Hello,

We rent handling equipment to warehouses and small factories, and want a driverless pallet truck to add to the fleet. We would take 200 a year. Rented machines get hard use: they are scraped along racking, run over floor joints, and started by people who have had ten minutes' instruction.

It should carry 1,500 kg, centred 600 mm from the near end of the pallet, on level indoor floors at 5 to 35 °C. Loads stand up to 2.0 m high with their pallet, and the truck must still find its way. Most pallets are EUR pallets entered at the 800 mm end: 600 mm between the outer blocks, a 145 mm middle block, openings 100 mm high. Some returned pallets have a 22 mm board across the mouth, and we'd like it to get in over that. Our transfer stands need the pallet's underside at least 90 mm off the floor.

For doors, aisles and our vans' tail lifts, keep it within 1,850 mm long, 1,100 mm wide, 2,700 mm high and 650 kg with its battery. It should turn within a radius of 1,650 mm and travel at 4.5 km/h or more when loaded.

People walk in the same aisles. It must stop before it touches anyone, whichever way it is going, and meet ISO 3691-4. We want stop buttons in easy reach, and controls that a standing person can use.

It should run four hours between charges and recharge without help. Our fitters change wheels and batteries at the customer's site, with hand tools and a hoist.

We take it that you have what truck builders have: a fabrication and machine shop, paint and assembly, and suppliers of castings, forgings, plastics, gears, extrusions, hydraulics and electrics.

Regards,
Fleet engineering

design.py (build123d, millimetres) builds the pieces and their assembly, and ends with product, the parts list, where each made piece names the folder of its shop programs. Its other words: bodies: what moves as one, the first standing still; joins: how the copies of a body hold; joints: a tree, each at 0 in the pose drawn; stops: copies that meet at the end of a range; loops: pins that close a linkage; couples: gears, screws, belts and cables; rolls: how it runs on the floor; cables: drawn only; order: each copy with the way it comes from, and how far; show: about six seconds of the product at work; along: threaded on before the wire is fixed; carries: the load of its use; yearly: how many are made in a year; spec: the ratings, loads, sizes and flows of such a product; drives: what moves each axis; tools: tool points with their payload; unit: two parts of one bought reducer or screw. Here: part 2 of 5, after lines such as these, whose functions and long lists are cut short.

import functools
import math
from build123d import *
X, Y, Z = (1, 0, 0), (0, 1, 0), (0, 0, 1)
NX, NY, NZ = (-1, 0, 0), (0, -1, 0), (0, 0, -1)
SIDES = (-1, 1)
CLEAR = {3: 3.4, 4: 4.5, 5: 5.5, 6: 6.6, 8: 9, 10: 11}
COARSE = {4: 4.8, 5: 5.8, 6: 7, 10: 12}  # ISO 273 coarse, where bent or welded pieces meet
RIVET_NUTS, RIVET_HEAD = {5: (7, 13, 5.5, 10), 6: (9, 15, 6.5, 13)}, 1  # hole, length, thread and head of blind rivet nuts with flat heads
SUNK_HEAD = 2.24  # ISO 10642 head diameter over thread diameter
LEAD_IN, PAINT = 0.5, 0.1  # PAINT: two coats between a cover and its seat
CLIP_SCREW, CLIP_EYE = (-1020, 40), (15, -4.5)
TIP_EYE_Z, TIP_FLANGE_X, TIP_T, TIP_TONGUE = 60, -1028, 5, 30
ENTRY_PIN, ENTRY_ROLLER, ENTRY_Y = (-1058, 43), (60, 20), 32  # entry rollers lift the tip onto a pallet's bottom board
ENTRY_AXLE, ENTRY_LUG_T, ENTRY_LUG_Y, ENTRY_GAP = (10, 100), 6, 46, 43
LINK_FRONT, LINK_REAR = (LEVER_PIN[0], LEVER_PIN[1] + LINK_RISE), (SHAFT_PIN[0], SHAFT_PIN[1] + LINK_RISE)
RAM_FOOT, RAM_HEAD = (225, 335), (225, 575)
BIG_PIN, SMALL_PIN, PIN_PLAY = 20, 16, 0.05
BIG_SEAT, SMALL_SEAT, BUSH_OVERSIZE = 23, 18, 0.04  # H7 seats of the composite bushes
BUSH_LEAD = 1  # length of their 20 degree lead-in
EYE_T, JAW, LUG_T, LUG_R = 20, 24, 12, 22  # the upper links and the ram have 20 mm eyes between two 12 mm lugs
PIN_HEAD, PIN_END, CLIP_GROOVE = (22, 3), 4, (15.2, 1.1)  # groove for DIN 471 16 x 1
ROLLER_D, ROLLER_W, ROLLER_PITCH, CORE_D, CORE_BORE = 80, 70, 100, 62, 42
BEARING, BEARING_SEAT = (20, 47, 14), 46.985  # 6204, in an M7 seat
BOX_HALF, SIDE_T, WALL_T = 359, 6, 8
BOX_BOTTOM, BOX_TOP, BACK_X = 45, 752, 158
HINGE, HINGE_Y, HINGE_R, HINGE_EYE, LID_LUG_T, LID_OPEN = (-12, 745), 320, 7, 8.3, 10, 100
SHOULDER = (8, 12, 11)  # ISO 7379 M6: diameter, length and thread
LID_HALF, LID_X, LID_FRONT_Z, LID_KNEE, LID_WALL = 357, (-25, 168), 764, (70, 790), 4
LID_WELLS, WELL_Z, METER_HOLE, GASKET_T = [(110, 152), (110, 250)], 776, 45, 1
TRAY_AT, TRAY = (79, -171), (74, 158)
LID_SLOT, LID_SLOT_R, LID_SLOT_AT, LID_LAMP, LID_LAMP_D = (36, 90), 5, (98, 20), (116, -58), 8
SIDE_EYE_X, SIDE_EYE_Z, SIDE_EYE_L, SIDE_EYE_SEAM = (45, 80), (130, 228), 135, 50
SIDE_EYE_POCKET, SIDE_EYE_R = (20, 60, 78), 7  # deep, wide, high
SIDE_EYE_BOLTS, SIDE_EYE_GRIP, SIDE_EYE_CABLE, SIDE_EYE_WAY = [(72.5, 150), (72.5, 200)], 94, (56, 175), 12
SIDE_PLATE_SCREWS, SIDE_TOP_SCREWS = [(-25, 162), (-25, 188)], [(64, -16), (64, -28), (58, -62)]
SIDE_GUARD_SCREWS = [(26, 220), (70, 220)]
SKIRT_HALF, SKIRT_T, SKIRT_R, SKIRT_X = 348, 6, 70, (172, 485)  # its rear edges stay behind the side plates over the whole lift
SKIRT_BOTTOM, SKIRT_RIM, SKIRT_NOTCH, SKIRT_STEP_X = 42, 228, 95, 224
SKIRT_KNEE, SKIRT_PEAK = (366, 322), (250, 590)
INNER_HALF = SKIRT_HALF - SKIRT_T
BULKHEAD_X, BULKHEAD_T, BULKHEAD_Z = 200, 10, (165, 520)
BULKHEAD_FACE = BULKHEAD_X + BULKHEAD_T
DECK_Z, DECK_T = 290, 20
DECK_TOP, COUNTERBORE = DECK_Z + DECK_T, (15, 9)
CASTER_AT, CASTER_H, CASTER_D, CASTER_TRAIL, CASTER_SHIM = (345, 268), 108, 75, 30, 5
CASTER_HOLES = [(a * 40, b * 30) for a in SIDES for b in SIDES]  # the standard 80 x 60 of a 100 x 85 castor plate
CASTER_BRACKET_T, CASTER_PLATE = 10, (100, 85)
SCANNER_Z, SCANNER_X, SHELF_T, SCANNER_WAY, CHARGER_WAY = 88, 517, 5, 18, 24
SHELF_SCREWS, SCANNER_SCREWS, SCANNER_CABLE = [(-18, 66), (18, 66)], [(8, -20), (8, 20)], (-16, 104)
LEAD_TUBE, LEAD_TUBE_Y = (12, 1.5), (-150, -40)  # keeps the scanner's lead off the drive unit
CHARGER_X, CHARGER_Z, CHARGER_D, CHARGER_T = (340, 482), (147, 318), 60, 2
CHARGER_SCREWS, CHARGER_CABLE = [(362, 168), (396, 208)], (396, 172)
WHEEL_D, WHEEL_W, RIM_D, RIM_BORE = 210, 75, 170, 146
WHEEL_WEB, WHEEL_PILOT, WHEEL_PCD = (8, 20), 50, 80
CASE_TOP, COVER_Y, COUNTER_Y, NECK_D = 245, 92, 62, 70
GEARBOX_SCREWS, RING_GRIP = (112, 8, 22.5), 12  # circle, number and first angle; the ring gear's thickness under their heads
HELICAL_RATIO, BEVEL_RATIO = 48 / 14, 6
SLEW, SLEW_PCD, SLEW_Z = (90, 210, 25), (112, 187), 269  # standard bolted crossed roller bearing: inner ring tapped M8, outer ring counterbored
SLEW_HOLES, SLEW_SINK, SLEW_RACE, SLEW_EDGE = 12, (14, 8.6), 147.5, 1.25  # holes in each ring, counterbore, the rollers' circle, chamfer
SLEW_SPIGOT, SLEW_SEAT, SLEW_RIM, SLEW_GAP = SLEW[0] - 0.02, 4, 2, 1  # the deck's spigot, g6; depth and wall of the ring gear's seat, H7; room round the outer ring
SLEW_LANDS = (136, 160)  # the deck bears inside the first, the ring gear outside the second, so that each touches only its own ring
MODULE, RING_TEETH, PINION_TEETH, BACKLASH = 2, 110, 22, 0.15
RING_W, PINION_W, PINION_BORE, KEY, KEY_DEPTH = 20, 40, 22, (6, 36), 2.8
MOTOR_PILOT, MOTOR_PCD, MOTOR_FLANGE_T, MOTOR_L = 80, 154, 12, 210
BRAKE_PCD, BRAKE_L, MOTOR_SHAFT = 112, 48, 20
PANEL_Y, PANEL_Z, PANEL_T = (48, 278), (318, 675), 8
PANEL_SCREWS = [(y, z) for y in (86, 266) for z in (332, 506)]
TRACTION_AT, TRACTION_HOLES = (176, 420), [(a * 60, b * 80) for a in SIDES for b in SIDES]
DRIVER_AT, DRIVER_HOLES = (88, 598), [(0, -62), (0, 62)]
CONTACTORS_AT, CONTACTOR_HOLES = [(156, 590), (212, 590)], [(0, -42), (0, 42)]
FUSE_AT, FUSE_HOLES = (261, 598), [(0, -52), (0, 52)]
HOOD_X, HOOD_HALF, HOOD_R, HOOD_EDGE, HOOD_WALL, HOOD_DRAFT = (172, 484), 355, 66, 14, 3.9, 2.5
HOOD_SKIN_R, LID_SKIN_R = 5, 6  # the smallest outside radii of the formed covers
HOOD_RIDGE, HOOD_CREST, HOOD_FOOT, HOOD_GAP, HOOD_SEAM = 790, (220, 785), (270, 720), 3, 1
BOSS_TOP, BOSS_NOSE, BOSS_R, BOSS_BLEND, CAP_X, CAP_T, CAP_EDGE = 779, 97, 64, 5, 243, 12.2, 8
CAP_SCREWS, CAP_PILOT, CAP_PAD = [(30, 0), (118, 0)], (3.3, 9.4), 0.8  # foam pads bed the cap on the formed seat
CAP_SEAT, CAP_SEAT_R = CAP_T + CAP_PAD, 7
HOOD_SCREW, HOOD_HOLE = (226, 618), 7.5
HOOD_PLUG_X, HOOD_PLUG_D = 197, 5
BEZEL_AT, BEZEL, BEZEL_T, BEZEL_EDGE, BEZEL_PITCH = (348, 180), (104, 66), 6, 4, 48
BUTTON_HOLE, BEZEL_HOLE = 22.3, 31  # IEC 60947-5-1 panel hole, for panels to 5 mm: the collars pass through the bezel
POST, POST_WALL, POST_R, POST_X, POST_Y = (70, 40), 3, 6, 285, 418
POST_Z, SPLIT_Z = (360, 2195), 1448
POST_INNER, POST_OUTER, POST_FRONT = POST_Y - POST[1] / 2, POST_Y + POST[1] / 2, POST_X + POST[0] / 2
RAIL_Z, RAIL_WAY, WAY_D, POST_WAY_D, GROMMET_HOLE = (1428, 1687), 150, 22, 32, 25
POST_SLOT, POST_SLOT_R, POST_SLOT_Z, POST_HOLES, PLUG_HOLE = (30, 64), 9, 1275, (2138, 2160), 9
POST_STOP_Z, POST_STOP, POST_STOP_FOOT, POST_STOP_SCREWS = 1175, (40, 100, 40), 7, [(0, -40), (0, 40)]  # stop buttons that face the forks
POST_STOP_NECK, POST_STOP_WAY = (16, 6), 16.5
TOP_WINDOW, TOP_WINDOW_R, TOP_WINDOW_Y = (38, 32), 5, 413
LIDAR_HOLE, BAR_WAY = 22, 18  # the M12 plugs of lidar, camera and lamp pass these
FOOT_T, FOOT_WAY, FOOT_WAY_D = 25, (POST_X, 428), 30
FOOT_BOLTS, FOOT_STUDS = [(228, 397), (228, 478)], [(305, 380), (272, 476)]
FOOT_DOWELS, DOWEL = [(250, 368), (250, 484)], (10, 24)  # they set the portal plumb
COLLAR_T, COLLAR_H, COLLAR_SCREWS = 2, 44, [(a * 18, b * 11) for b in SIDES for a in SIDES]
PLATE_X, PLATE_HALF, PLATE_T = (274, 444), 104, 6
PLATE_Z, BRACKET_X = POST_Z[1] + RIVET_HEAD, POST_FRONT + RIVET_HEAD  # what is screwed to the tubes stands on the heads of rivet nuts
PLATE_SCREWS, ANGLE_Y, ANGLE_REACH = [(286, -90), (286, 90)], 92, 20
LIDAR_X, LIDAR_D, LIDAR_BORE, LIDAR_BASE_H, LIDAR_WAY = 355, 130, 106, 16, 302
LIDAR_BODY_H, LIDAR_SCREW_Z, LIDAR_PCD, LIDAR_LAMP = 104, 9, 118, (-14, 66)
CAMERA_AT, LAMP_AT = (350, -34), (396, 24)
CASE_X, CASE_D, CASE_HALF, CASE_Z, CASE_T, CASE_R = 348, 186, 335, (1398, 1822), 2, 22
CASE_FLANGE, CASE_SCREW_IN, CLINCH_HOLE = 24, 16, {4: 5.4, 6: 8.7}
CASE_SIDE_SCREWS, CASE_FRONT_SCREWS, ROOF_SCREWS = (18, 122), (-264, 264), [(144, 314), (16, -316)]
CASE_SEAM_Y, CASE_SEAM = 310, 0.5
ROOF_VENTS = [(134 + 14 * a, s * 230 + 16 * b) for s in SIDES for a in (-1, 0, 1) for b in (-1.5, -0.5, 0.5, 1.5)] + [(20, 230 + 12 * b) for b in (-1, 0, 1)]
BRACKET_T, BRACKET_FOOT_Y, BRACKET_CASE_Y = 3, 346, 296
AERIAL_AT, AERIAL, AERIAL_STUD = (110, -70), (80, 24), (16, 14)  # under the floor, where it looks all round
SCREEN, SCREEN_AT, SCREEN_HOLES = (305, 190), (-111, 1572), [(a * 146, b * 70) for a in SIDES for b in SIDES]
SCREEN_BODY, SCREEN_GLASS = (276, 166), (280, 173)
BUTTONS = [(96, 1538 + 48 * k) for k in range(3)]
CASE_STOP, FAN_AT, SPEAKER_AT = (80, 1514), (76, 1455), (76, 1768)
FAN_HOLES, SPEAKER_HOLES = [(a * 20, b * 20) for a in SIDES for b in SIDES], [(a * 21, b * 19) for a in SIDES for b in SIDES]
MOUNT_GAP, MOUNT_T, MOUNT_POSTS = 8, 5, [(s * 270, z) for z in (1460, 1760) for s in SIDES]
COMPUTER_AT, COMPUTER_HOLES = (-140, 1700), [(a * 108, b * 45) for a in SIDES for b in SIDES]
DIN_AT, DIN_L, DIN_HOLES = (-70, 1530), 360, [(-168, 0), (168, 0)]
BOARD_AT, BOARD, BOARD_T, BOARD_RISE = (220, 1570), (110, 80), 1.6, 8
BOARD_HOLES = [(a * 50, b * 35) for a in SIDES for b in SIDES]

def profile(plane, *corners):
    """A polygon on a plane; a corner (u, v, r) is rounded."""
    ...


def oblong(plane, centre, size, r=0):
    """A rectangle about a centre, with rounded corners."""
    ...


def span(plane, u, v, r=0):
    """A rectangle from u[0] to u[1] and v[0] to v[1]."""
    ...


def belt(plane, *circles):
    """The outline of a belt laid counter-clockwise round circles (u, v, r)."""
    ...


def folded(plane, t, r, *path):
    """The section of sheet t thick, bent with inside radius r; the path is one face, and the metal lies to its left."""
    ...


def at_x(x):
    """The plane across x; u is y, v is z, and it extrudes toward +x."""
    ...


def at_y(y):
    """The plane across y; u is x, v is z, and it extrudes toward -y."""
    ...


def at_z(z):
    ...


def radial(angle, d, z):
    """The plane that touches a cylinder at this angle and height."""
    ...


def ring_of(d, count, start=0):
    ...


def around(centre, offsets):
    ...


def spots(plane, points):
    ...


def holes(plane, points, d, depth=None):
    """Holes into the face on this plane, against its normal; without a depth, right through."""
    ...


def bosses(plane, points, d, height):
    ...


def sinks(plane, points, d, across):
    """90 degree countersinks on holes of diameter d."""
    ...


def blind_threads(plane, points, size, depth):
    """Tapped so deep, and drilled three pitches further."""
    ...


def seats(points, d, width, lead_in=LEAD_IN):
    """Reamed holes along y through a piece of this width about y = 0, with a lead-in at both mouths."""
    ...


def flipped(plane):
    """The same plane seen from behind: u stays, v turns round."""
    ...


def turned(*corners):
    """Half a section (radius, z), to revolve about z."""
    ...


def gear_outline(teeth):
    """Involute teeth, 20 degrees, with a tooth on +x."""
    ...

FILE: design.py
def make_link_lug():
    x, z = LINK_REAR
    with BuildPart() as lug:
        extrude(profile(Plane.XZ, (BULKHEAD_FACE - x, -64), (12, -64, 4), (LUG_R, -36, 30), (LUG_R, LUG_R, 20), (-LUG_R, LUG_R, 20), (-LUG_R, BULKHEAD_Z[1] - z, 3), (BULKHEAD_FACE - x, BULKHEAD_Z[1] - z)), LUG_T / 2, both=True)
        seats([(0, 0)], SMALL_PIN, LUG_T)
    return lug.part


def make_ram_lug():
    drop = DECK_TOP - RAM_FOOT[1]
    with BuildPart() as lug:
        extrude(belt(Plane.XZ, (-15, drop, 0), (24, drop, 0), (0, 0, 20)), LUG_T / 2, both=True)
        seats([(0, 0)], SMALL_PIN, LUG_T)
    return lug.part


def make_caster_bracket():  # about the caster's axis, open toward +y
    under, t = CASTER_H + CASTER_SHIM, CASTER_BRACKET_T
    with BuildPart() as bracket:
        extrude(folded(Plane.YZ, t, 1.2 * t, (-88, DECK_Z), (-88, under), (INNER_HALF - CASTER_AT[1], under)), 56, both=True)
        holes(Plane.XY, CASTER_HOLES, 8)
    return bracket.part


def make_caster_shim():  # sets the preload of the sprung caster; a thinner one goes in as the drive wheel wears
    with BuildPart() as shim:
        extrude(oblong(Plane.XY, (0, 0), CASTER_PLATE, 8), CASTER_SHIM)
        holes(Plane.XY, CASTER_HOLES, CLEAR[8])
    return shim.part


def make_hood_tab():
    with BuildPart() as tab:
        extrude(profile(Plane.XY, (-16, SKIRT_PEAK[1] - HOOD_SCREW[1]), (16, SKIRT_PEAK[1] - HOOD_SCREW[1]), (16, 14, 8), (-16, 14, 8)), -SKIRT_T)
        holes(Plane.XY, [(0, 0)], 6)
    return tab.part


def make_hood_guide():  # stands behind the hood's lower edge
    with BuildPart() as guide:
        extrude(oblong(Plane.YZ, (0, 0), (40, 56), 6), SKIRT_T)
    return guide.part


def make_lead_tube():
    (d, wall), (near, far) = LEAD_TUBE, LEAD_TUBE_Y
    with BuildPart() as tube:
        bosses(at_y(far), [(0, 0)], d, far - near)
        holes(Plane.XZ, [(0, 0)], d - 2 * wall)
    return tube.part


def make_scanner_shelf():
    with BuildPart() as shelf:
        extrude(folded(Plane.XZ, SHELF_T, SHELF_T, (64, SCANNER_Z), (0, SCANNER_Z), (0, 56)), 33, both=True)
        holes(Plane.YZ, SHELF_SCREWS, CLEAR[6])
        holes(Plane.XY, around((SCANNER_X - SKIRT_X[1], 0), SCANNER_SCREWS), CLEAR[4])
    return shelf.part


def make_charger_housing():  # a pan, open toward +y
    t, (x0, x1), (z0, z1) = CHARGER_T, CHARGER_X, CHARGER_Z
    with BuildPart() as pan:
        extrude(folded(at_z(z0 + 2 * t + 1), t, t, (x0, CHARGER_D), (x0, 0), (x1, 0), (x1, CHARGER_D)), z1 - z0 - 4 * t - 2)
        extrude(folded(at_x(x0 + 2 * t + 1), t, t, (CHARGER_D, z1), (0, z1), (0, z0), (CHARGER_D, z0)), x1 - x0 - 4 * t - 2)
        holes(Plane.XZ, CHARGER_SCREWS, CLEAR[6])
        holes(Plane.XZ, [CHARGER_CABLE], CHARGER_WAY + 3)
    return pan.part


def make_controller_plate():  # the controllers' heat sink
    with BuildPart() as plate:
        extrude(span(Plane.YZ, PANEL_Y, PANEL_Z, 8), PANEL_T)
        holes(Plane.YZ, PANEL_SCREWS, CLEAR[6])
        holes(Plane.YZ, panel_screws(), 5)
    return plate.part


def panel_screws():
    return around(TRACTION_AT, TRACTION_HOLES) + around(DRIVER_AT, DRIVER_HOLES) + [p for at in CONTACTORS_AT for p in around(at, CONTACTOR_HOLES)] + around(FUSE_AT, FUSE_HOLES)


# ---------------------------------------------------------------- steering gears
def ring_gear_hub():
    """The rim, the seat and the land for the slewing ring's outer ring, from the outside in."""
    land, seat, inside = SLEW_Z - CASE_TOP, SLEW[1] / 2, SLEW_LANDS[1] / 2
    return [(seat + SLEW_RIM, RING_W), (seat + SLEW_RIM, land + SLEW_SEAT), (seat, land + SLEW_SEAT), (seat, land), (inside, land), (inside, RING_W)]


def make_ring_gear():
    with BuildPart() as gear:
        extrude(gear_outline(RING_TEETH), RING_W)
        revolve(turned(*ring_gear_hub()), Axis.Z)
        holes(Plane.XY, [(0, 0)], NECK_D)
        holes(Plane.XY, ring_of(*GEARBOX_SCREWS), CLEAR[8])
        holes(at_z(RING_W), ring_of(*GEARBOX_SCREWS), COUNTERBORE[0], RING_W - RING_GRIP)
        holes(Plane.XY, ring_of(SLEW_PCD[1], SLEW_HOLES), 8)
    return gear.part


def make_pinion():
    with BuildPart() as pinion:
        extrude(gear_outline(PINION_TEETH), PINION_W)
        holes(Plane.XY, [(0, 0)], PINION_BORE)
        sinks(at_z(PINION_W), [(0, 0)], PINION_BORE, PINION_BORE + 2 * LEAD_IN)
        extrude(span(Plane.XY, (0, PINION_BORE / 2 + KEY_DEPTH), (-KEY[0] / 2, KEY[0] / 2)), PINION_W, mode=Mode.SUBTRACT)  # DIN 6885 keyway
    return pinion.part


# ---------------------------------------------------------------- hood, cap and lid
HOOD_SLOPE = math.tan(math.radians(HOOD_DRAFT))


def hood_half(x):
    return HOOD_HALF - (x - HOOD_X[0]) * HOOD_SLOPE


def hood_deck(x):
    return HOOD_FOOT[1] - (x - HOOD_FOOT[0]) * HOOD_SLOPE


def boss_plane(drop=0):
    """So far under the top of the boss, from the cap's rear edge; it slopes like the deck."""
    return Plane((CAP_X, 0, BOSS_TOP), (1, 0, -HOOD_SLOPE), (HOOD_SLOPE, 0, 1)).offset(-drop)


def boss_outline(plane, wall=0, rear=0):
    wide = BOSS_R - wall + (BOSS_NOSE - rear) * HOOD_SLOPE
    return belt(plane, (rear, wide, 0), (rear, -wide, 0), (BOSS_NOSE, 0, BOSS_R - wall))


@functools.cache
def hood_core():
    """The hood's shape so deep under its skin that its smallest edges are sharp, run on past its rear and lower edges. Every face has draft along +x."""
    wall, rear, bottom = HOOD_SKIN_R, HOOD_X[0] - 20, SKIRT_RIM - 32
    front, foot, ridge = HOOD_X[1] - wall, HOOD_FOOT[0] - 0.45 * wall, (HOOD_CREST[1] - HOOD_RIDGE) / (HOOD_CREST[0] - HOOD_X[0])
    skin = [(rear - 1, HOOD_RIDGE + (rear - 1 - HOOD_X[0]) * ridge - wall), (HOOD_CREST[0] - 0.4 * wall, HOOD_CREST[1] - 0.95 * wall, 26 - wall),
            (foot, hood_deck(foot) - wall, 24 + wall), (front + 5, hood_deck(front + 5) - wall)]
    with BuildPart() as boss:
        extrude(boss_outline(boss_plane(wall), wall, -33), -80)
        fillet(boss.faces().sort_by(Axis.Z)[-1].edges().sort_by(Axis.X)[1:], CAP_EDGE - wall)
    with BuildPart() as body:
        extrude(profile(at_z(bottom), (rear, wall - hood_half(rear)), (front, wall - hood_half(front), HOOD_R - wall), (front, hood_half(front) - wall, HOOD_R - wall), (rear, hood_half(rear) - wall)), 700)
        extrude(profile(Plane.XZ, *skin, (front + 5, bottom + 22), (rear - 1, bottom + 1)), 400, both=True, mode=Mode.INTERSECT)
        fillet([e for e in body.edges() if (e @ 0).Z > 700 and (e @ 1).Z > 700 and e.center().X > rear + 1 and (abs((e @ 0.5).Y) > 200 or e.center().X > front - 1)], HOOD_EDGE - wall)
        add(boss.part)
        fillet(body.edges(Select.NEW).sort_by(Axis.X)[-1], BOSS_BLEND + wall)  # runs on all round the boss
    return body.part


def hood_shape(deep):
    """The hood's shape so deep under its skin, with the seat of the cap."""
    top, step, floor = boss_plane(), -2 - deep, -CAP_SEAT - deep
    with BuildPart() as body:
        add(hood_core())
        offset(amount=HOOD_SKIN_R - deep, kind=Kind.ARC)
        extrude(profile(Plane(top.origin, top.x_dir, NY), (step, floor, 2 + deep), (300, floor), (300, 20), (step, 20)), 100, both=True, mode=Mode.SUBTRACT)
        fillet(body.edges(Select.NEW).sort_by(Axis.X)[-1], CAP_SEAT_R - deep)  # runs on all round the seat, and leaves a seam across the top
    return body.part


def hood_trim():
    """What is routed off each side, so that the edge follows the skirt."""
    knee, peak = (SKIRT_KNEE[0] + HOOD_GAP, SKIRT_KNEE[1] + 1), (SKIRT_PEAK[0] + 2, SKIRT_PEAK[1] + HOOD_GAP)
    return [(140, 200), (knee[0] + 30, 200), (knee[0] + 30, SKIRT_RIM), (knee[0], SKIRT_RIM, 8), (*knee, 22), (*peak, 11), (140, peak[1])]


def hood_plane(x, y):
    """The hood's sloping deck at this place."""
    return Plane((x, y, hood_deck(x)), (1, 0, -HOOD_SLOPE), (HOOD_SLOPE, 0, 1))


def hood_side(s):
    """The hood's side at its screw; u runs along the truck, the normal points out."""
    return Plane((HOOD_SCREW[0], s * hood_half(HOOD_SCREW[0]), HOOD_SCREW[1]), (-s, HOOD_SLOPE, 0), (HOOD_SLOPE, s, 0))


def hood_ridge():
    """The hood's highest face, at its plug."""
    slope = (HOOD_RIDGE - HOOD_CREST[1]) / (HOOD_CREST[0] - HOOD_X[0])
    lean = math.hypot(1, slope)
    return Plane((HOOD_PLUG_X, 0, HOOD_RIDGE - (HOOD_PLUG_X - HOOD_X[0]) * slope + HOOD_SKIN_R * (lean - 1)), (1, 0, -slope), (slope, 0, 1))


def make_hood():
    skin, inside = hood_shape(0), hood_shape(HOOD_WALL)
    with BuildPart() as hood:
        add(skin)
        add(inside, mode=Mode.SUBTRACT)
        split(bisect_by=at_x(HOOD_X[0]))
        split(bisect_by=at_z(SKIRT_RIM + HOOD_SEAM))
        extrude(profile(Plane.XZ, *hood_trim()), 400, both=True, mode=Mode.SUBTRACT)
        holes(hood_plane(*BEZEL_AT), [(0, s * BEZEL_PITCH / 2) for s in SIDES], BUTTON_HOLE, 10)
        holes(boss_plane(CAP_SEAT), CAP_SCREWS, CLEAR[4], 10)
        holes(hood_ridge().offset(1), [(0, 0)], HOOD_PLUG_D, 10)
        for s in SIDES:
            holes(hood_side(s), [(0, 0)], HOOD_HOLE, 10)  # an M6 screw, with room for the forming
    return hood.part


def make_cap():
    with BuildPart() as cap:
        extrude(boss_outline(Plane.XY), CAP_T)
        fillet(cap.edges().group_by(Axis.Z)[-1].sort_by(Axis.X)[1:], CAP_EDGE)
        holes(flipped(Plane.XY), CAP_SCREWS, *CAP_PILOT)  # pilots for the tapping screws
        with Locations(*spots(at_z(CAP_PILOT[1]), CAP_SCREWS)):
            Cone(CAP_PILOT[0] / 2, 0, 0.3 * CAP_PILOT[0], align=(Align.CENTER, Align.CENTER, Align.MIN), mode=Mode.SUBTRACT)
    return cap.part


def make_switch_bezel():
    with BuildPart() as bezel:
        extrude(oblong(Plane.XY, (0, 0), BEZEL[::-1], BEZEL[1] / 2), BEZEL_T)
        fillet(bezel.edges().group_by(Axis.Z)[-1], BEZEL_EDGE)
        holes(Plane.XY, [(0, s * BEZEL_PITCH / 2) for s in SIDES], BEZEL_HOLE)
    return bezel.part

LID_SLOPE = (LID_KNEE[1] - LID_FRONT_Z) / (LID_KNEE[0] - LID_X[0])


def lid_top(x, wall=0):
    """Height of the lid's sloping front."""
    return LID_FRONT_Z + (x - LID_X[0]) * LID_SLOPE - wall * math.hypot(1, LID_SLOPE)


@functools.cache
def lid_core():
    """The lid's shape so deep under its skin that its edges are sharp, run on 12 mm below its rim."""
    wall, down = LID_SKIN_R, 12
    front, rear, half, top, bottom = LID_X[0] + wall, LID_X[1] - wall, LID_HALF - 7, LID_KNEE[1] - wall, BOX_TOP - down
    with BuildPart() as body:
        extrude(profile(Plane.XZ, (front - 0.7, bottom), (rear + 0.7, bottom), (rear - 2.2, top, 1), (LID_KNEE[0], top, 250), (front + 0.6, lid_top(front + 0.6, wall), 1)), 400, both=True)
        extrude(profile(Plane.YZ, (half + 7.5, bottom), (half - 31.5, BOX_TOP + 50), (31.5 - half, BOX_TOP + 50), (-half - 7.5, bottom)), 300, both=True, mode=Mode.INTERSECT)
        with Locations(*spots(at_z(WELL_Z - wall), LID_WELLS)):
            Cone(34, 39, 24, align=(Align.CENTER, Align.CENTER, Align.MIN), mode=Mode.SUBTRACT)
        loft([oblong(at_z(WELL_Z - wall + rise), TRAY_AT, [s + 2 * out for s in TRAY], 10 + out) for rise, out in ((0, 0), (24, 8))], mode=Mode.SUBTRACT)
    return body.part


def lid_inside():
    return offset(lid_core(), LID_SKIN_R - LID_WALL, kind=Kind.ARC, mode=Mode.PRIVATE)


def make_lid():
    with BuildPart() as lid:
        add(lid_core())
        offset(amount=LID_SKIN_R, kind=Kind.ARC)
        add(lid_inside(), mode=Mode.SUBTRACT)
        split(bisect_by=at_z(BOX_TOP + PAINT))
        holes(Plane.XY, LID_WELLS, METER_HOLE)
        extrude(oblong(at_z(BOX_TOP), LID_SLOT_AT, LID_SLOT, LID_SLOT_R), 60, mode=Mode.SUBTRACT)
        holes(Plane.XY, [LID_LAMP], LID_LAMP_D)
    return lid.part


def make_lid_lug():  # about the hinge's axis
    (x, z), eye = HINGE, HINGE_R + 1
    under = lambda u: (u, lid_top(x + u, LID_WALL) - z)
    with BuildPart() as lug:
        extrude(profile(Plane.XZ, (-eye, -eye, 7.9), (eye, -eye, 7.9), (eye, 10, 3), (42, 21, 3), under(42), under(-5), (-eye, 4, 10)), LID_LUG_T / 2, both=True)
        holes(Plane.XZ, [(0, 0)], HINGE_EYE)
    return lug.part


# ---------------------------------------------------------------- side sensor; y = 0 is the side plate
SIDE_EYE_AT = (-84, sum(SIDE_EYE_Z) / 2)


def make_side_spacer():
    with BuildPart() as spacer:
        extrude(span(Plane.XZ, SIDE_EYE_X, SIDE_EYE_Z), SIDE_EYE_SEAM)
        holes(Plane.XZ, SIDE_EYE_BOLTS, CLEAR[6])
        holes(Plane.XZ, [SIDE_EYE_CABLE], SIDE_EYE_WAY + 2)  # takes the grommet's lip
        blind_threads(flipped(at_x(SIDE_EYE_X[0])), [(y, -z) for y, z in SIDE_PLATE_SCREWS], 5, 12)
        blind_threads(at_z(SIDE_EYE_Z[1]), SIDE_TOP_SCREWS[:2], 5, 9)
    return spacer.part


def make_side_housing():  # two screws go in from its outer end, under the guard
    root, end = at_y(-SIDE_EYE_SEAM), at_y(-SIDE_EYE_L)
    with BuildPart() as housing:
        extrude(span(root, SIDE_EYE_X, SIDE_EYE_Z), SIDE_EYE_L - SIDE_EYE_SEAM)
        extrude(oblong(at_x(SIDE_EYE_X[0]), SIDE_EYE_AT, SIDE_EYE_POCKET[1:], SIDE_EYE_R), SIDE_EYE_POCKET[0], mode=Mode.SUBTRACT)
        holes(end, SIDE_EYE_BOLTS, CLEAR[6])
        holes(end, SIDE_EYE_BOLTS, 11, SIDE_EYE_L - SIDE_EYE_GRIP)
        holes(flipped(root), [(SIDE_EYE_CABLE[0], -SIDE_EYE_CABLE[1])], SIDE_EYE_WAY, 10)
        blind_threads(end, SIDE_GUARD_SCREWS[1:], 6, 12)
        holes(at_z(SIDE_EYE_Z[1]), SIDE_TOP_SCREWS[2:], CLEAR[5], 14)
    return housing.part


def make_side_shield():  # closes the housing toward the forks
    low, high = SIDE_EYE_Z
    with BuildPart() as shield:
        extrude(profile(Plane.YZ, (0, low), (0, high + 26, 6), (-86, high + 26, 6), (-92, high, 3), (-SIDE_EYE_L, high), (-SIDE_EYE_L, low)), BULKHEAD_T)
        holes(Plane.YZ, SIDE_PLATE_SCREWS, CLEAR[5])
        holes(Plane.YZ, [SIDE_EYE_AT], 32)
    return shield.part


def make_side_guard():
    with BuildPart() as guard:
        extrude(span(Plane.XZ, (16, SIDE_EYE_X[1]), (SIDE_EYE_Z[0], SIDE_EYE_Z[1] + 4), 4), EYE_T)
        holes(Plane.XZ, SIDE_GUARD_SCREWS, CLEAR[6])
    return guard.part


def make_side_flap():  # shades the lens
    with BuildPart() as flap:
        extrude(profile(Plane.XZ, (-24, 126, 5), (16, 126), (16, 132), (34, 132, 3), (34, 230, 3), (17, 230, 3), (17, 178, 3), (-24, 178, 5)), WALL_T)
        holes(Plane.XZ, SIDE_GUARD_SCREWS[:1], 6)
    return flap.part


# ---------------------------------------------------------------- portal
def tube_section(plane, size):
    return oblong(plane, (0, 0), size, POST_R) - oblong(plane, (0, 0), [s - 2 * POST_WALL for s in size], POST_R - POST_WALL)


def lower_post(s):
    """The lower post of this side; +y is its inner face, so the far one stands turned round and its rear face is at +x."""
    rear = at_x(POST[0] / 2 if s > 0 else POST_WALL - POST[0] / 2)
    inner = flipped(at_y(POST[1] / 2))
    with BuildPart() as post:
        extrude(tube_section(at_z(POST_Z[0]), POST), SPLIT_Z - POST_Z[0])
        extrude(oblong(at_y(POST[1] / 2), (0, POST_SLOT_Z), POST_SLOT, POST_SLOT_R), POST_WALL, mode=Mode.SUBTRACT)
        holes(inner, [(0, -FOOT_WAY[1]), (0, -RAIL_Z[0])], POST_WAY_D, POST_WALL)  # cable ways
        holes(at_y(-POST[1] / 2), around((0, SPLIT_Z), COLLAR_SCREWS[:2]), COARSE[5], POST_WALL)
        holes(rear, [(0, POST_STOP_Z)], POST_STOP_WAY, POST_WALL)
        holes(rear, around((0, POST_STOP_Z), POST_STOP_SCREWS), RIVET_NUTS[5][0], POST_WALL)
    return post.part


def make_near_lower_post():
    return lower_post(-1)


def make_far_lower_post():
    return lower_post(1)


def make_upper_post():  # +y is its inner face
    half, top = POST[1] / 2, POST_Z[1]
    with BuildPart() as post:
        extrude(tube_section(at_z(SPLIT_Z), POST), top - SPLIT_Z)
        extrude(profile(Plane.YZ, (-half - 5, top + 5), (half + 5, top - POST[1] - 5), (half + 5, top + 5)), POST[0], both=True, mode=Mode.SUBTRACT)  # mitre
        holes(flipped(at_y(half)), [(0, -RAIL_Z[1])], POST_WAY_D, POST_WALL)  # cable way
        holes(at_y(-half), around((0, SPLIT_Z), COLLAR_SCREWS[2:]), COARSE[5], POST_WALL)
        holes(at_y(-half), [(0, z) for z in POST_HOLES], PLUG_HOLE, POST_WALL)
    return post.part


def make_top_bar():  # about its middle
    half, front = POST[1] / 2, at_x(POST[0] / 2)
    with BuildPart() as bar:
        extrude(tube_section(Plane.XZ, POST), POST_OUTER, both=True)
        for s in SIDES:
            extrude(profile(Plane.YZ, (s * (POST_OUTER + 5), half + 5), (s * (POST_INNER - 5), -half - 5), (s * (POST_OUTER + 5), -half - 5)), POST[0], both=True, mode=Mode.SUBTRACT)  # mitre
            extrude(oblong(at_z(half), (0, s * TOP_WINDOW_Y), TOP_WINDOW, TOP_WINDOW_R), -POST_WALL, mode=Mode.SUBTRACT)
        holes(at_z(half), [(x - POST_X, y) for x, y in PLATE_SCREWS], RIVET_NUTS[6][0], POST_WALL)
        holes(at_z(half), [(LIDAR_WAY - POST_X, 0)], LIDAR_HOLE, POST_WALL)
        holes(front, [(s * ANGLE_Y, half + RIVET_HEAD - ANGLE_REACH) for s in SIDES], RIVET_NUTS[5][0], POST_WALL)
        holes(front, [(CAMERA_AT[1], 0), (LAMP_AT[1], 0)], BAR_WAY, POST_WALL)
    return bar.part


def make_rail():
    front = at_x(POST[0] / 2)
    with BuildPart() as rail:
        extrude(tube_section(Plane.XZ, POST), POST_INNER, both=True)
        holes(front, [(s * BRACKET_FOOT_Y, 0) for s in SIDES], RIVET_NUTS[6][0], POST_WALL)
        holes(front, [(RAIL_WAY, 0)], WAY_D, POST_WALL)
    return rail.part


def foot_plate(stud_hole):
    with BuildPart() as plate:
        extrude(profile(Plane.XZ, (210, 354, 6), (326, 354, 8), (326, 412, 8), (289, 498, 8), (210, 498, 6)), FOOT_T / 2, both=True)
        holes(Plane.XZ, FOOT_BOLTS, CLEAR[10])
        holes(Plane.XZ, FOOT_STUDS, stud_hole)
        holes(Plane.XZ, [FOOT_WAY], POST_WAY_D)
    return plate.part


def make_post_foot():
    return foot_plate(10)


def make_post_spacer():  # welded to the foot; the posts spring 2 mm under 100 N, and the skirt's round corners lead the spacers on
    with BuildPart() as spacer:
        add(foot_plate(CLEAR[10]))
        holes(Plane.XZ, FOOT_DOWELS, DOWEL[0])
    return spacer.part


def make_splice():  # slides into both halves of a post
    half, back = POST[0] / 2 - POST_WALL - 0.8, POST_WALL - POST[1] / 2
    with BuildPart() as splice:
        extrude(folded(Plane.XY, TIP_T, TIP_T, (-half, back + 31), (-half, back), (half, back), (half, back + 31)), 100, both=True)
        holes(Plane.XZ, COLLAR_SCREWS, 5)
    return splice.part


def make_collar():
    half, back = POST[0] / 2 + 0.6, -POST[1] / 2
    with BuildPart() as collar:
        extrude(folded(Plane.XY, COLLAR_T, POST_R - 1, (half, back + 38), (half, back), (-half, back), (-half, back + 38)), COLLAR_H / 2, both=True)
        holes(Plane.XZ, COLLAR_SCREWS, COARSE[5])
    return collar.part


def make_lidar_plate():
    (rear, front), half = PLATE_X, PLATE_HALF
    with BuildPart() as plate:
        extrude(profile(Plane.XY, (rear, -half, 6), (front, -half, 28), (front, half, 28), (rear, half, 6)), PLATE_T)
        holes(Plane.XY, PLATE_SCREWS, CLEAR[6])
        holes(Plane.XY, around((LIDAR_X, 0), lidar_feet()), CLEAR[5])
        holes(Plane.XY, [(BRACKET_X + ANGLE_REACH, s * ANGLE_Y) for s in SIDES], 5)
        holes(Plane.XY, [CAMERA_AT, LAMP_AT], 6)
        extrude(oblong(Plane.XY, (LIDAR_WAY + 8, 0), (LIDAR_HOLE + 22, LIDAR_HOLE + 6), LIDAR_HOLE / 2 + 3), PLATE_T, mode=Mode.SUBTRACT)  # way for the lidar's leads
    return plate.part


def lidar_feet():
    return [p for p in ring_of(LIDAR_PCD, 4) if p[0] > -1]


LIDAR_ANGLES = range(15, 360, 30)


def make_lidar_base():
    bore, high = LIDAR_BORE / 2, LIDAR_BASE_H
    with BuildPart() as base:
        revolve(turned((bore, 0), (LIDAR_D / 2, 0), (LIDAR_D / 2, high), (bore + LEAD_IN, high), (bore, high - LEAD_IN)), Axis.Z)
        holes(Plane.XY, lidar_feet(), 5)
        for angle in LIDAR_ANGLES:
            holes(radial(angle, LIDAR_D, LIDAR_SCREW_Z), [(0, 0)], CLEAR[4], 14)
    return base.part


def make_plate_angle():
    with BuildPart() as angle:
        extrude(folded(Plane.XZ, BRACKET_T, BRACKET_T, (ANGLE_REACH + 10, 0), (0, 0), (0, -ANGLE_REACH - 10)), 10, both=True)
        holes(Plane.XY, [(ANGLE_REACH, 0)], CLEAR[5])
        holes(Plane.YZ, [(0, -ANGLE_REACH)], CLEAR[5])
    return angle.part


# ---------------------------------------------------------------- control box; x = 0 is its back
def make_case_bracket():
    web, gap = (BRACKET_FOOT_Y + BRACKET_CASE_Y) / 2 + 2, CASE_X - BRACKET_X
    with BuildPart() as bracket:
        extrude(folded(Plane.XY, BRACKET_T, BRACKET_T, (0, BRACKET_FOOT_Y + 12), (0, web - BRACKET_T), (gap - BRACKET_T, web - BRACKET_T), (gap - BRACKET_T, BRACKET_CASE_Y - 12)), 18, both=True)
        holes(Plane.YZ, [(BRACKET_FOOT_Y, 0)], CLEAR[6])
        holes(Plane.YZ, [(BRACKET_CASE_Y, 0)], CLINCH_HOLE[6])
    return bracket.part


CASE_MOUNTS = [(s * BRACKET_CASE_Y, z) for z in RAIL_Z for s in SIDES]


def make_case_back():
    with BuildPart() as back:
        extrude(span(Plane.YZ, (CASE_T + 0.2 - CASE_HALF, CASE_HALF - CASE_T - 0.2), CASE_Z, 1), CASE_T)
        holes(Plane.YZ, CASE_MOUNTS, COARSE[6])
        holes(Plane.YZ, MOUNT_POSTS, CLINCH_HOLE[6])
        holes(Plane.YZ, [(RAIL_WAY, z) for z in RAIL_Z], GROMMET_HOLE)
    return back.part


def make_case_end():  # the roof; z = 0 is the outer face
    t, half, front, low = CASE_T, CASE_HALF - CASE_T, CASE_D - CASE_T, -CASE_FLANGE
    side, across = (9, front - CASE_R - 2), half - CASE_R - 2
    with BuildPart() as end:
        extrude(profile(at_z(-t), (3 * t, 0.3 - half), (front - 0.3, 0.3 - half, CASE_R - t), (front - 0.3, half - 0.3, CASE_R - t), (3 * t, half - 0.3)), t)
        for s in SIDES:  # bend reliefs
            extrude(span(at_z(-t), (0, side[1] + t), (s * (half - 3 * t), s * CASE_HALF)), t, mode=Mode.SUBTRACT)
        extrude(span(at_z(-t), (front - 3 * t, CASE_D), (-across - t, across + t)), t, mode=Mode.SUBTRACT)
        extrude(folded(at_x(side[0]), t, t, (half, low), (half, 0), (-half, 0), (-half, low)), side[1] - side[0])
        extrude(folded(Plane.XZ, t, t, (front, low), (front, 0), (t, 0), (t, low)), across, both=True)
        for s in SIDES:  # room for the grommet
            extrude(oblong(Plane.YZ, (s * RAIL_WAY, low), (36, 22), 4), 3 * t, mode=Mode.SUBTRACT)
        holes(Plane.XZ, [(x, -CASE_SCREW_IN) for x in CASE_SIDE_SCREWS], CLINCH_HOLE[4])  # for M4 clinch nuts
        holes(at_x(front), [(y, -CASE_SCREW_IN) for y in CASE_FRONT_SCREWS], CLINCH_HOLE[4], t)
        holes(Plane.XY, ROOF_VENTS, 4)
        holes(Plane.XY, ROOF_SCREWS, CLINCH_HOLE[4])  # in the floor they stay open, as drains
    return end.part


def make_case_floor():  # the roof upside down, with the aerial's hole
    with BuildPart() as floor:
        add(make_case_end())
        holes(Plane.XY, [(AERIAL_AT[0], -AERIAL_AT[1])], AERIAL_STUD[0] + 0.5)
    return floor.part


CASE_ROWS = (CASE_Z[0] + CASE_SCREW_IN, CASE_Z[1] - CASE_SCREW_IN)


def make_case_cover():  # the front, which comes off by four screws
    t, front, half = CASE_T, at_x(CASE_D), CASE_SEAM_Y - CASE_SEAM
    with BuildPart() as cover:
        extrude(span(front, (-half, half), CASE_Z), -t)
        extrude(oblong(front, SCREEN_AT, [s + 1 for s in SCREEN_BODY], 3), -t, mode=Mode.SUBTRACT)
        holes(front, around(SCREEN_AT, SCREEN_HOLES), CLEAR[4], t)
        holes(front, BUTTONS, BUTTON_HOLE, t)
        holes(front, [(y, z) for y in CASE_FRONT_SCREWS for z in CASE_ROWS], COARSE[4], t)
    return cover.part


def case_side(s):
    """A side with its round corner, up to the seam."""
    path = [(0, s * CASE_HALF), (CASE_D, s * CASE_HALF), (CASE_D, s * CASE_SEAM_Y)]
    with BuildPart() as side:
        extrude(folded(at_z(CASE_Z[0]), CASE_T, CASE_R - CASE_T, *path[::-s]), CASE_Z[1] - CASE_Z[0])
        holes(Plane.XZ, [(x, z) for x in CASE_SIDE_SCREWS for z in CASE_ROWS], COARSE[4])
    return side.part


def make_far_case_side():
    return case_side(1)


def make_near_case_side():
    with BuildPart() as side:
        add(case_side(-1))
        holes(Plane.XZ, [CASE_STOP], BUTTON_HOLE)
        holes(Plane.XZ, [FAN_AT], 42)
        holes(Plane.XZ, [SPEAKER_AT], 36)
        holes(Plane.XZ, around(FAN_AT, FAN_HOLES) + around(SPEAKER_AT, SPEAKER_HOLES), CLEAR[3])
    return side.part


def make_fan_grille():
    with BuildPart() as grille:
        extrude(oblong(Plane.XY, (0, 0), (49, 49), 3), 1)
        holes(Plane.XY, [(0, 0)] + [p for k in (1, 2, 3) for p in ring_of(11.6 * k, 6 * k)], 4.4)
        holes(Plane.XY, FAN_HOLES, CLEAR[3])
    return grille.part


def make_speaker_grille():
    with BuildPart() as grille:
        extrude(oblong(Plane.XY, (0, 0), (51, 47), 1), 1)
        for k in range(-4, 5):
            extrude(oblong(Plane.XY, (0, 3.6 * k), (38, 1.6), 0.8), 1, mode=Mode.SUBTRACT)
        holes(Plane.XY, SPEAKER_HOLES, CLEAR[3])
    return grille.part


def make_mounting_plate():
    with BuildPart() as plate:
        extrude(span(Plane.YZ, (-286, 286), (RAIL_Z[0] - 2, 1785), 6), MOUNT_T)
        holes(Plane.YZ, MOUNT_POSTS, COARSE[6])
        holes(Plane.YZ, [(RAIL_WAY, RAIL_Z[1])], 30)
        extrude(oblong(Plane.YZ, (RAIL_WAY, RAIL_Z[0] - 6), (30, 50), 12), MOUNT_T, mode=Mode.SUBTRACT)
        holes(Plane.YZ, around(COMPUTER_AT, COMPUTER_HOLES) + around(DIN_AT, DIN_HOLES), 4)
        holes(Plane.YZ, around(BOARD_AT, BOARD_HOLES), 3)
    return plate.part


def make_interface_board():
    with BuildPart() as board:
        extrude(oblong(Plane.XY, (0, 0), BOARD), BOARD_T)
        holes(Plane.XY, BOARD_HOLES, 3.2)
    return board.part


# ---------------------------------------------------------------- standard parts
KEY_SIZE = {3: (2.5, 2), 4: (3, 2.5), 5: (4, 3), 6: (5, 4), 8: (6, 5), 10: (8, 6)}  # hexagon keys of cap heads, and of flat ones
CAP_HEAD = {3: 5.5, 4: 7, 5: 8.5, 6: 10, 8: 13, 10: 16}
BUTTON_HEAD = {3: 5.7, 4: 7.6, 5: 9.5, 6: 10.5, 8: 14, 10: 17.5}


@functools.cache
def make_screw(name):
    """A socket screw by its standard's name, such as ISO4762 M8x25."""
    standard, size = name.split(" M")
    d, length = map(int, size.split("x"))
    r, tip, key = d / 2, min(0.12 * d, 0.6), KEY_SIZE[d][standard != "ISO4762"]
    head, top = {"ISO4762": ([(r, 0), (CAP_HEAD[d] / 2, 0), (CAP_HEAD[d] / 2, 0.9 * d), (0.45 * CAP_HEAD[d], d)], d),
                 "ISO7380": ([(r, 0), (BUTTON_HEAD[d] / 2, 0), (BUTTON_HEAD[d] / 2, 0.2 * d, 0.1 * d), (0.62 * d, 0.42 * d, 0.5 * d), (0.38 * d, 0.55 * d)], 0.55 * d),
                 "ISO10642": ([(r, r - SUNK_HEAD * r), (SUNK_HEAD * r, 0)], 0), "ISO4026": ([(r, 0)], 0)}[standard]
    with BuildPart() as screw:
        revolve(turned((0, -length), (r - tip, -length), (r, tip - length), *head, (0, top)), Axis.Z)
        with BuildSketch(at_z(top)):
            RegularPolygon((r if standard == "ISO4026" else key) / 2, 6, major_radius=False)
        extrude(amount=-0.4 * d, mode=Mode.SUBTRACT)
    return screw.part


def make_tapping_screw():
    with BuildPart() as screw:
        revolve(turned((0, -13), (1, -13), (2.1, -11), (2.1, 0), (4, 0), (4, 3.1, 1.5), (0, 3.1)), Axis.Z)
    return screw.part


def make_nut(d, flats, high):
    with BuildPart() as nut:
        with BuildSketch():
            RegularPolygon(flats / 2, 6, major_radius=False)
            Circle(d / 2, mode=Mode.SUBTRACT)
        extrude(amount=high)
    return nut.part


def make_hexagon_bolt():  # ISO 4017 M10 x 25
    with BuildPart() as bolt:
        add(make_nut(1, 16, 6.4))
        revolve(turned((0, -25), (4.4, -25), (5, -24.4), (5, 6.4), (0, 6.4)), Axis.Z)
    return bolt.part


def make_rivet_nut(d):  # its head lies on z = 0; it is drawn without the collar that setting folds behind the wall
    hole, length, threaded, flange = RIVET_NUTS[d]
    r, head, neck, end = hole / 2, flange / 2, 0.54 * d, RIVET_HEAD - length
    with BuildPart() as nut:
        revolve(turned((d / 2, end), (r - 0.4, end), (r, end + 0.4), (r, 0), (head, 0), (head, RIVET_HEAD), (neck, RIVET_HEAD), (neck, end + threaded), (d / 2, end + threaded)), Axis.Z)
    return nut.part


def make_ring(bore, outside, high):
    """Washers, shims, spacers, bearing rings and ring nuts."""
    with BuildPart() as ring:
        revolve(span(Plane.XZ, (bore / 2, outside / 2), (0, high)), Axis.Z)
    return ring.part


def make_bush(bore, outside, length):
    """A wrapped composite bush, ISO 3547; its outer end lies on z = 0."""
    r = (outside + BUSH_OVERSIZE) / 2
    with BuildPart() as bush:
        revolve(turned((bore / 2, -length), (r - 0.2, -length), (r, 0.6 - length), (r, -0.6), (r - 0.2, 0), (bore / 2, 0)), Axis.Z)
    return bush.part


def make_big_bush(length):  # ISO 3547, as pressed in; it stands on z = 0, with its joint at -y
    with BuildPart() as bush:
        Cylinder(BIG_SEAT / 2, length, align=(Align.CENTER, Align.CENTER, Align.MIN))
        chamfer(bush.edges().filter_by(GeomType.CIRCLE), BUSH_LEAD, BUSH_LEAD * math.tan(math.radians(20)), reference=bush.faces().filter_by(GeomType.CYLINDER)[0])
        Cylinder(BIG_PIN / 2, 3 * length, mode=Mode.SUBTRACT)
        chamfer(bush.edges().filter_by(GeomType.CIRCLE).filter_by(lambda e: abs(e.radius - BIG_PIN / 2) < 0.01), 0.1 * (BIG_SEAT - BIG_PIN))
        with Locations((0, -BIG_SEAT / 2, 0)):
            Box(0.1 + 0.008 * BIG_SEAT, BIG_SEAT, 3 * length, mode=Mode.SUBTRACT)
    return bush.part


def make_spring_pin(d, length):  # ISO 8752, as fitted; it runs from z = 0 to -length
    r, wall = d / 2, d / 5
    with BuildPart() as pin:
        revolve(turned((r - wall, -length), (r - wall / 2, -length), (r, wall - length), (r, -wall), (r - wall / 2, 0), (r - wall, 0)), Axis.Z, 346)
    return pin.part


def make_circlip():  # DIN 471 16 x 1
    inner = CLIP_GROOVE[0] / 2
    with BuildPart() as clip:
        with BuildSketch():
            with Locations((0, 0.44)):
                Circle(inner + 1.76)
            with Locations((-3.3, -0.6 * inner), (3.3, -0.6 * inner)):
                Rectangle(3.6, inner + 3.7, align=(Align.CENTER, Align.MAX))
            Circle(inner + 3.7, mode=Mode.INTERSECT)
            Circle(inner, mode=Mode.SUBTRACT)
            Rectangle(3, 2 * inner, align=(Align.CENTER, Align.MAX), mode=Mode.SUBTRACT)
            with Locations((-3.3, -9), (3.3, -9)):
                Circle(0.85, mode=Mode.SUBTRACT)
        extrude(amount=1)
    return clip.part


def make_shoulder_screw():  # its shoulder stands on z = 0
    d, length, threaded = SHOULDER
    with BuildPart() as screw:
        revolve(turned((0, -threaded), (2.4, -threaded), (3, 0.6 - threaded), (3, -2.6), (2.3, -2.6), (2.3, 0), (d / 2, 0), (d / 2, length), (6.5, length), (6.5, length + 5.5, 0.5), (0, length + 5.5)), Axis.Z)
        with BuildSketch(at_z(length + 5.5)):
            RegularPolygon(2, 6, major_radius=False)
        extrude(amount=-3.3, mode=Mode.SUBTRACT)
    return screw.part


def key_outline():
    """On the floor of the shaft's keyway, 3.5 deep."""
    return oblong(at_x(PINION_BORE / 2 - 3.5), (0, PINION_W / 2), KEY, KEY[0] / 2)


def make_key():  # DIN 6885 A, as it lies in the pinion
    with BuildPart() as key:
        extrude(key_outline(), KEY[0])
    return key.part


def make_clinch_nut(d, body, high):
    shank = CLINCH_HOLE[d] / 2
    with BuildPart() as nut:
        revolve(turned((d / 2, -0.9), (shank, -0.9), (shank, 0), (body / 2, 0), (body / 2, high), (d / 2, high)), Axis.Z)
    return nut.part


def make_standoff():
    with BuildPart() as post:
        add(make_nut(3, 5.5, BOARD_RISE))
        bosses(at_z(-6), [(0, 0)], 3, 7)
    return post.part


def make_dowel(d, length, puller=0):  # it stands on z = 0, and a puller's thread goes into that end
    with BuildPart() as dowel:
        bosses(Plane.XY, [(0, 0)], d, length)
        chamfer(dowel.edges().filter_by(GeomType.CIRCLE), 1)
        if puller:
            holes(flipped(Plane.XY), [(0, 0)], puller, 2 * puller)
    return dowel.part


def make_hood_plug():  # its head lies on z = 0
    r, wall = HOOD_PLUG_D / 2, HOOD_WALL
    with BuildPart() as plug:
        revolve(turned((0, -wall - 2), (r - 0.5, -wall - 2), (r + 0.4, -wall), (r, -wall), (r, 0), (r + 1.5, 0), (r + 1.5, 1, 0.8), (0, 1)), Axis.Z)
    return plug.part


def make_cable_clip():
    with BuildPart() as clip:
        extrude(span(Plane.XY, (-6, CLIP_EYE[0] + 5), (-5, 5), 2), -9)
        holes(Plane.XY, [(0, 0)], 5)
        holes(Plane.XZ, [CLIP_EYE], 5)
    return clip.part


# ---------------------------------------------------------------- bought wheels
def make_roller_core():
    seat, end = BEARING_SEAT / 2, ROLLER_W / 2
    half = [(CORE_BORE / 2, end - BEARING[2]), (seat, end - BEARING[2]), (seat, end - LEAD_IN), (seat + LEAD_IN, end), (CORE_D / 2, end)]
    with BuildPart() as core:
        revolve(turned(*half, *[(r, -z) for r, z in half[::-1]]), Axis.Z)
    return core.part


def tyre(d, bore, width, edge):
    """A polyurethane tread with a slight crown."""
    with BuildPart() as ring:
        revolve(turned((bore / 2, -width / 2), (d / 2 - width / 100, -width / 2, edge), (d / 2, 0), (d / 2 - width / 100, width / 2, edge), (bore / 2, width / 2)), Axis.Z)
    return ring.part


def make_roller_tyre():
    return tyre(ROLLER_D, CORE_D, ROLLER_W, 3)


def make_wheel_rim():
    end, (a, b) = WHEEL_W / 2, WHEEL_WEB
    with BuildPart() as rim:
        revolve(turned((WHEEL_PILOT / 2, a), (RIM_BORE / 2, a), (RIM_BORE / 2, -end), (RIM_D / 2, -end), (RIM_D / 2, end), (RIM_BORE / 2, end), (RIM_BORE / 2, b),
                       (WHEEL_PILOT / 2 + LEAD_IN, b), (WHEEL_PILOT / 2, b - LEAD_IN)), Axis.Z)
        holes(Plane.XY, ring_of(WHEEL_PCD, 6), CLEAR[10])
    return rim.part


def make_wheel_tyre():
    return tyre(WHEEL_D, RIM_D, WHEEL_W, 5)


def make_entry_roller():
    d, wide = ENTRY_ROLLER
    with BuildPart() as roller:
        revolve(turned((ENTRY_AXLE[0] / 2 + 0.1, -wide / 2), (d / 2, -wide / 2, 3), (d / 2, wide / 2, 3), (ENTRY_AXLE[0] / 2 + 0.1, wide / 2)), Axis.Z)
    return roller.part


# ---------------------------------------------------------------- bought drive unit, about the steering axis
AXLE_Z, GEAR_Z = WHEEL_D / 2, (218, 230)
WHEEL_PLANE = Plane((0, 0, AXLE_Z), X, Y)  # its normal is the wheel's axle
PINION_R = COUNTER_Y / (1 + HELICAL_RATIO)
CROWN_R = (42, 56)

def make_gearbox():
    with BuildPart() as case:
        extrude(belt(at_z(GEAR_Z[0] - 5), (0, 0, 72), (0, COUNTER_Y, 55)), CASE_TOP - GEAR_Z[0] + 5)
        bosses(at_z(CASE_TOP), [(0, 0)], NECK_D - 0.05, 14)
        extrude(belt(at_y(COVER_Y), (0, AXLE_Z, 64), (40, GEAR_Z[0], 0), (-40, GEAR_Z[0], 0)), COVER_Y - 42)
        bosses(at_y(42), [(0, AXLE_Z)], 80, 5)
        bosses(flipped(at_y(COVER_Y)), around((0, -AXLE_Z), ring_of(108, 8, 22.5)), 10, 5)  # cover screws
        bosses(flipped(at_y(COVER_Y)), [(0, -AXLE_Z)], 66, 14)
        extrude(belt(at_z(GEAR_Z[0] - 1), (0, 0, PINION_R + 3), (0, COUNTER_Y, COUNTER_Y - PINION_R + 2)), 14, mode=Mode.SUBTRACT)
        holes(at_z(CASE_TOP + 14), [(0, 0)], 2 * PINION_R - 0.3, 40)
        holes(at_z(GEAR_Z[1] + 9), [(0, COUNTER_Y)], 20.1, 85)
        holes(at_y(48), [(0, AXLE_Z)], 2 * CROWN_R[1] + 4, 40)
        holes(at_y(37), [(0, AXLE_Z)], 40.1, 64)
        holes(at_z(CASE_TOP), ring_of(*GEARBOX_SCREWS), 8, 14)
    return case.part


def make_input_pinion():  # the gears of the bought gearbox are drawn at their pitch surfaces
    with BuildPart() as pinion:
        bosses(at_z(GEAR_Z[0]), [(0, 0)], 2 * PINION_R - 0.4, 40)
        holes(at_z(GEAR_Z[0] + 40), [(0, 0)], MOTOR_SHAFT, 28)
    return pinion.part


def make_countershaft():
    (inner, outer), (low, high) = CROWN_R, GEAR_Z
    with BuildPart() as shaft:
        revolve(turned((0, AXLE_Z + inner), (inner / BEVEL_RATIO, AXLE_Z + inner), (outer / BEVEL_RATIO, AXLE_Z + outer), (10, AXLE_Z + outer + 2), (10, low), (COUNTER_Y - PINION_R, low),
                       (COUNTER_Y - PINION_R, high), (10, high), (10, high + 8), (0, high + 8)), Axis.Z)
    return shaft.part


def make_wheel_shaft():  # along z, with the wheel's middle at 0
    (inner, outer), (web, face) = CROWN_R, WHEEL_WEB
    with BuildPart() as shaft:
        revolve(turned((0, web), (24, web), ((WHEEL_PILOT - 0.05) / 2, web + 1), ((WHEEL_PILOT - 0.05) / 2, face), (52, face), (52, 36), (20, 36), (20, 76), (inner - 4, 76), (inner, COUNTER_Y + inner / BEVEL_RATIO + 0.3),
                       (outer, COUNTER_Y + outer / BEVEL_RATIO + 0.3), (outer, 87.5), (20, 87.5), (20, 100), (0, 100)), Axis.Z)
        holes(at_z(36), ring_of(WHEEL_PCD, 6), 10, 16)
    return shaft.part


def make_slewing_ring(outer):
    bore, outside, high = SLEW
    p, v, c, e = SLEW_RACE / 2, 7, high / 2, SLEW_EDGE
    r = outside / 2 - 0.03 if outer else bore / 2
    with BuildPart() as ring:
        if outer:
            revolve(turned((p + 0.25, 0), (r - e, 0), (r, e), (r, high - e), (r - e, high), (p + 0.25, high), (p + 0.25, c + v), (p + 0.25 + v, c), (p + 0.25, c - v)), Axis.Z)
            holes(Plane.XY, ring_of(SLEW_PCD[1], SLEW_HOLES), CLEAR[8])
            holes(at_z(high), ring_of(SLEW_PCD[1], SLEW_HOLES), *SLEW_SINK)
        else:  # the crossed rollers are drawn as a ridge on this ring
            revolve(turned((r, e), (r + e, 0), (p - 0.25, 0), (p - 0.25, c - v), (p, c - v), (p + v, c), (p, c + v), (p - 0.25, c + v), (p - 0.25, high), (r + e, high), (r, high - e)), Axis.Z)
            holes(Plane.XY, ring_of(SLEW_PCD[0], SLEW_HOLES), 8)
    return ring.part


def make_motor_stator():  # z = 0 is the deck
    with BuildPart() as motor:
        revolve(turned((10.05, -8), (MOTOR_PILOT / 2 - 1, -8), (MOTOR_PILOT / 2 - 0.03, -7), (MOTOR_PILOT / 2 - 0.03, 0), (85, 0), (85, MOTOR_FLANGE_T), (66, MOTOR_FLANGE_T), (66, 34), (69, 34), (69, 176), (66, 176),
                       (66, MOTOR_L), (10.05, MOTOR_L), (10.05, 190), (56, 190), (56, 168), (40.5, 168), (40.5, 42), (56, 42), (56, 20), (10.05, 20)), Axis.Z)
        extrude(span(at_x(60), (-42, 42), (150, 190), 4), 22)  # terminal block
        bosses(at_x(82), [(28 * k, 170) for k in (-1, 0, 1)], 14, 8)
        holes(Plane.XY, ring_of(MOTOR_PCD, 4, 45), CLEAR[8])
        holes(at_z(MOTOR_L), ring_of(BRAKE_PCD, 3, 60), 6, 15)
    return motor.part


def make_motor_rotor():
    r, low, top = MOTOR_SHAFT / 2, GEAR_Z[0] + 12 - DECK_TOP, MOTOR_L + BRAKE_L
    with BuildPart() as rotor:
        revolve(turned((0, low), (r, low), (r, 20.2), (14, 20.2), (14, 42), (40, 42), (40, 168), (14, 168), (14, 189.8), (r, 189.8), (r, top - 8), (5, top - 8), (5, top + 20), (0, top + 20)), Axis.Z)
    return rotor.part


def make_brake_body():
    with BuildPart() as brake:
        revolve(turned((49, 0), (64, 0), (64, 9), (62, 9), (62, 16), (64, 16), (64, BRAKE_L), (12, BRAKE_L), (12, 21), (18, 21), (18, 9.2), (49, 9.2)), Axis.Z)
        holes(Plane.XY, ring_of(BRAKE_PCD, 3, 60), CLEAR[6])
        holes(at_z(BRAKE_L), [(0, -36), (0, 36)], 4, 10)
    return brake.part


def make_brake_disc():
    with BuildPart() as disc:
        revolve(turned((MOTOR_SHAFT / 2, 0.1), (48, 0.1), (48, 9.1), (17, 9.1), (17, 20), (MOTOR_SHAFT / 2, 20)), Axis.Z)
    return disc.part


def make_motor_encoder():
    with BuildPart() as encoder:
        extrude(oblong(Plane.XY, (0, 0), (20, 84), 10), 3)
        bosses(Plane.XY, [(0, 0)], 58, 34)
        holes(at_z(22), [(0, 0)], 10.1, 22)
        holes(Plane.XY, [(0, -36), (0, 36)], CLEAR[4])
    return encoder.part
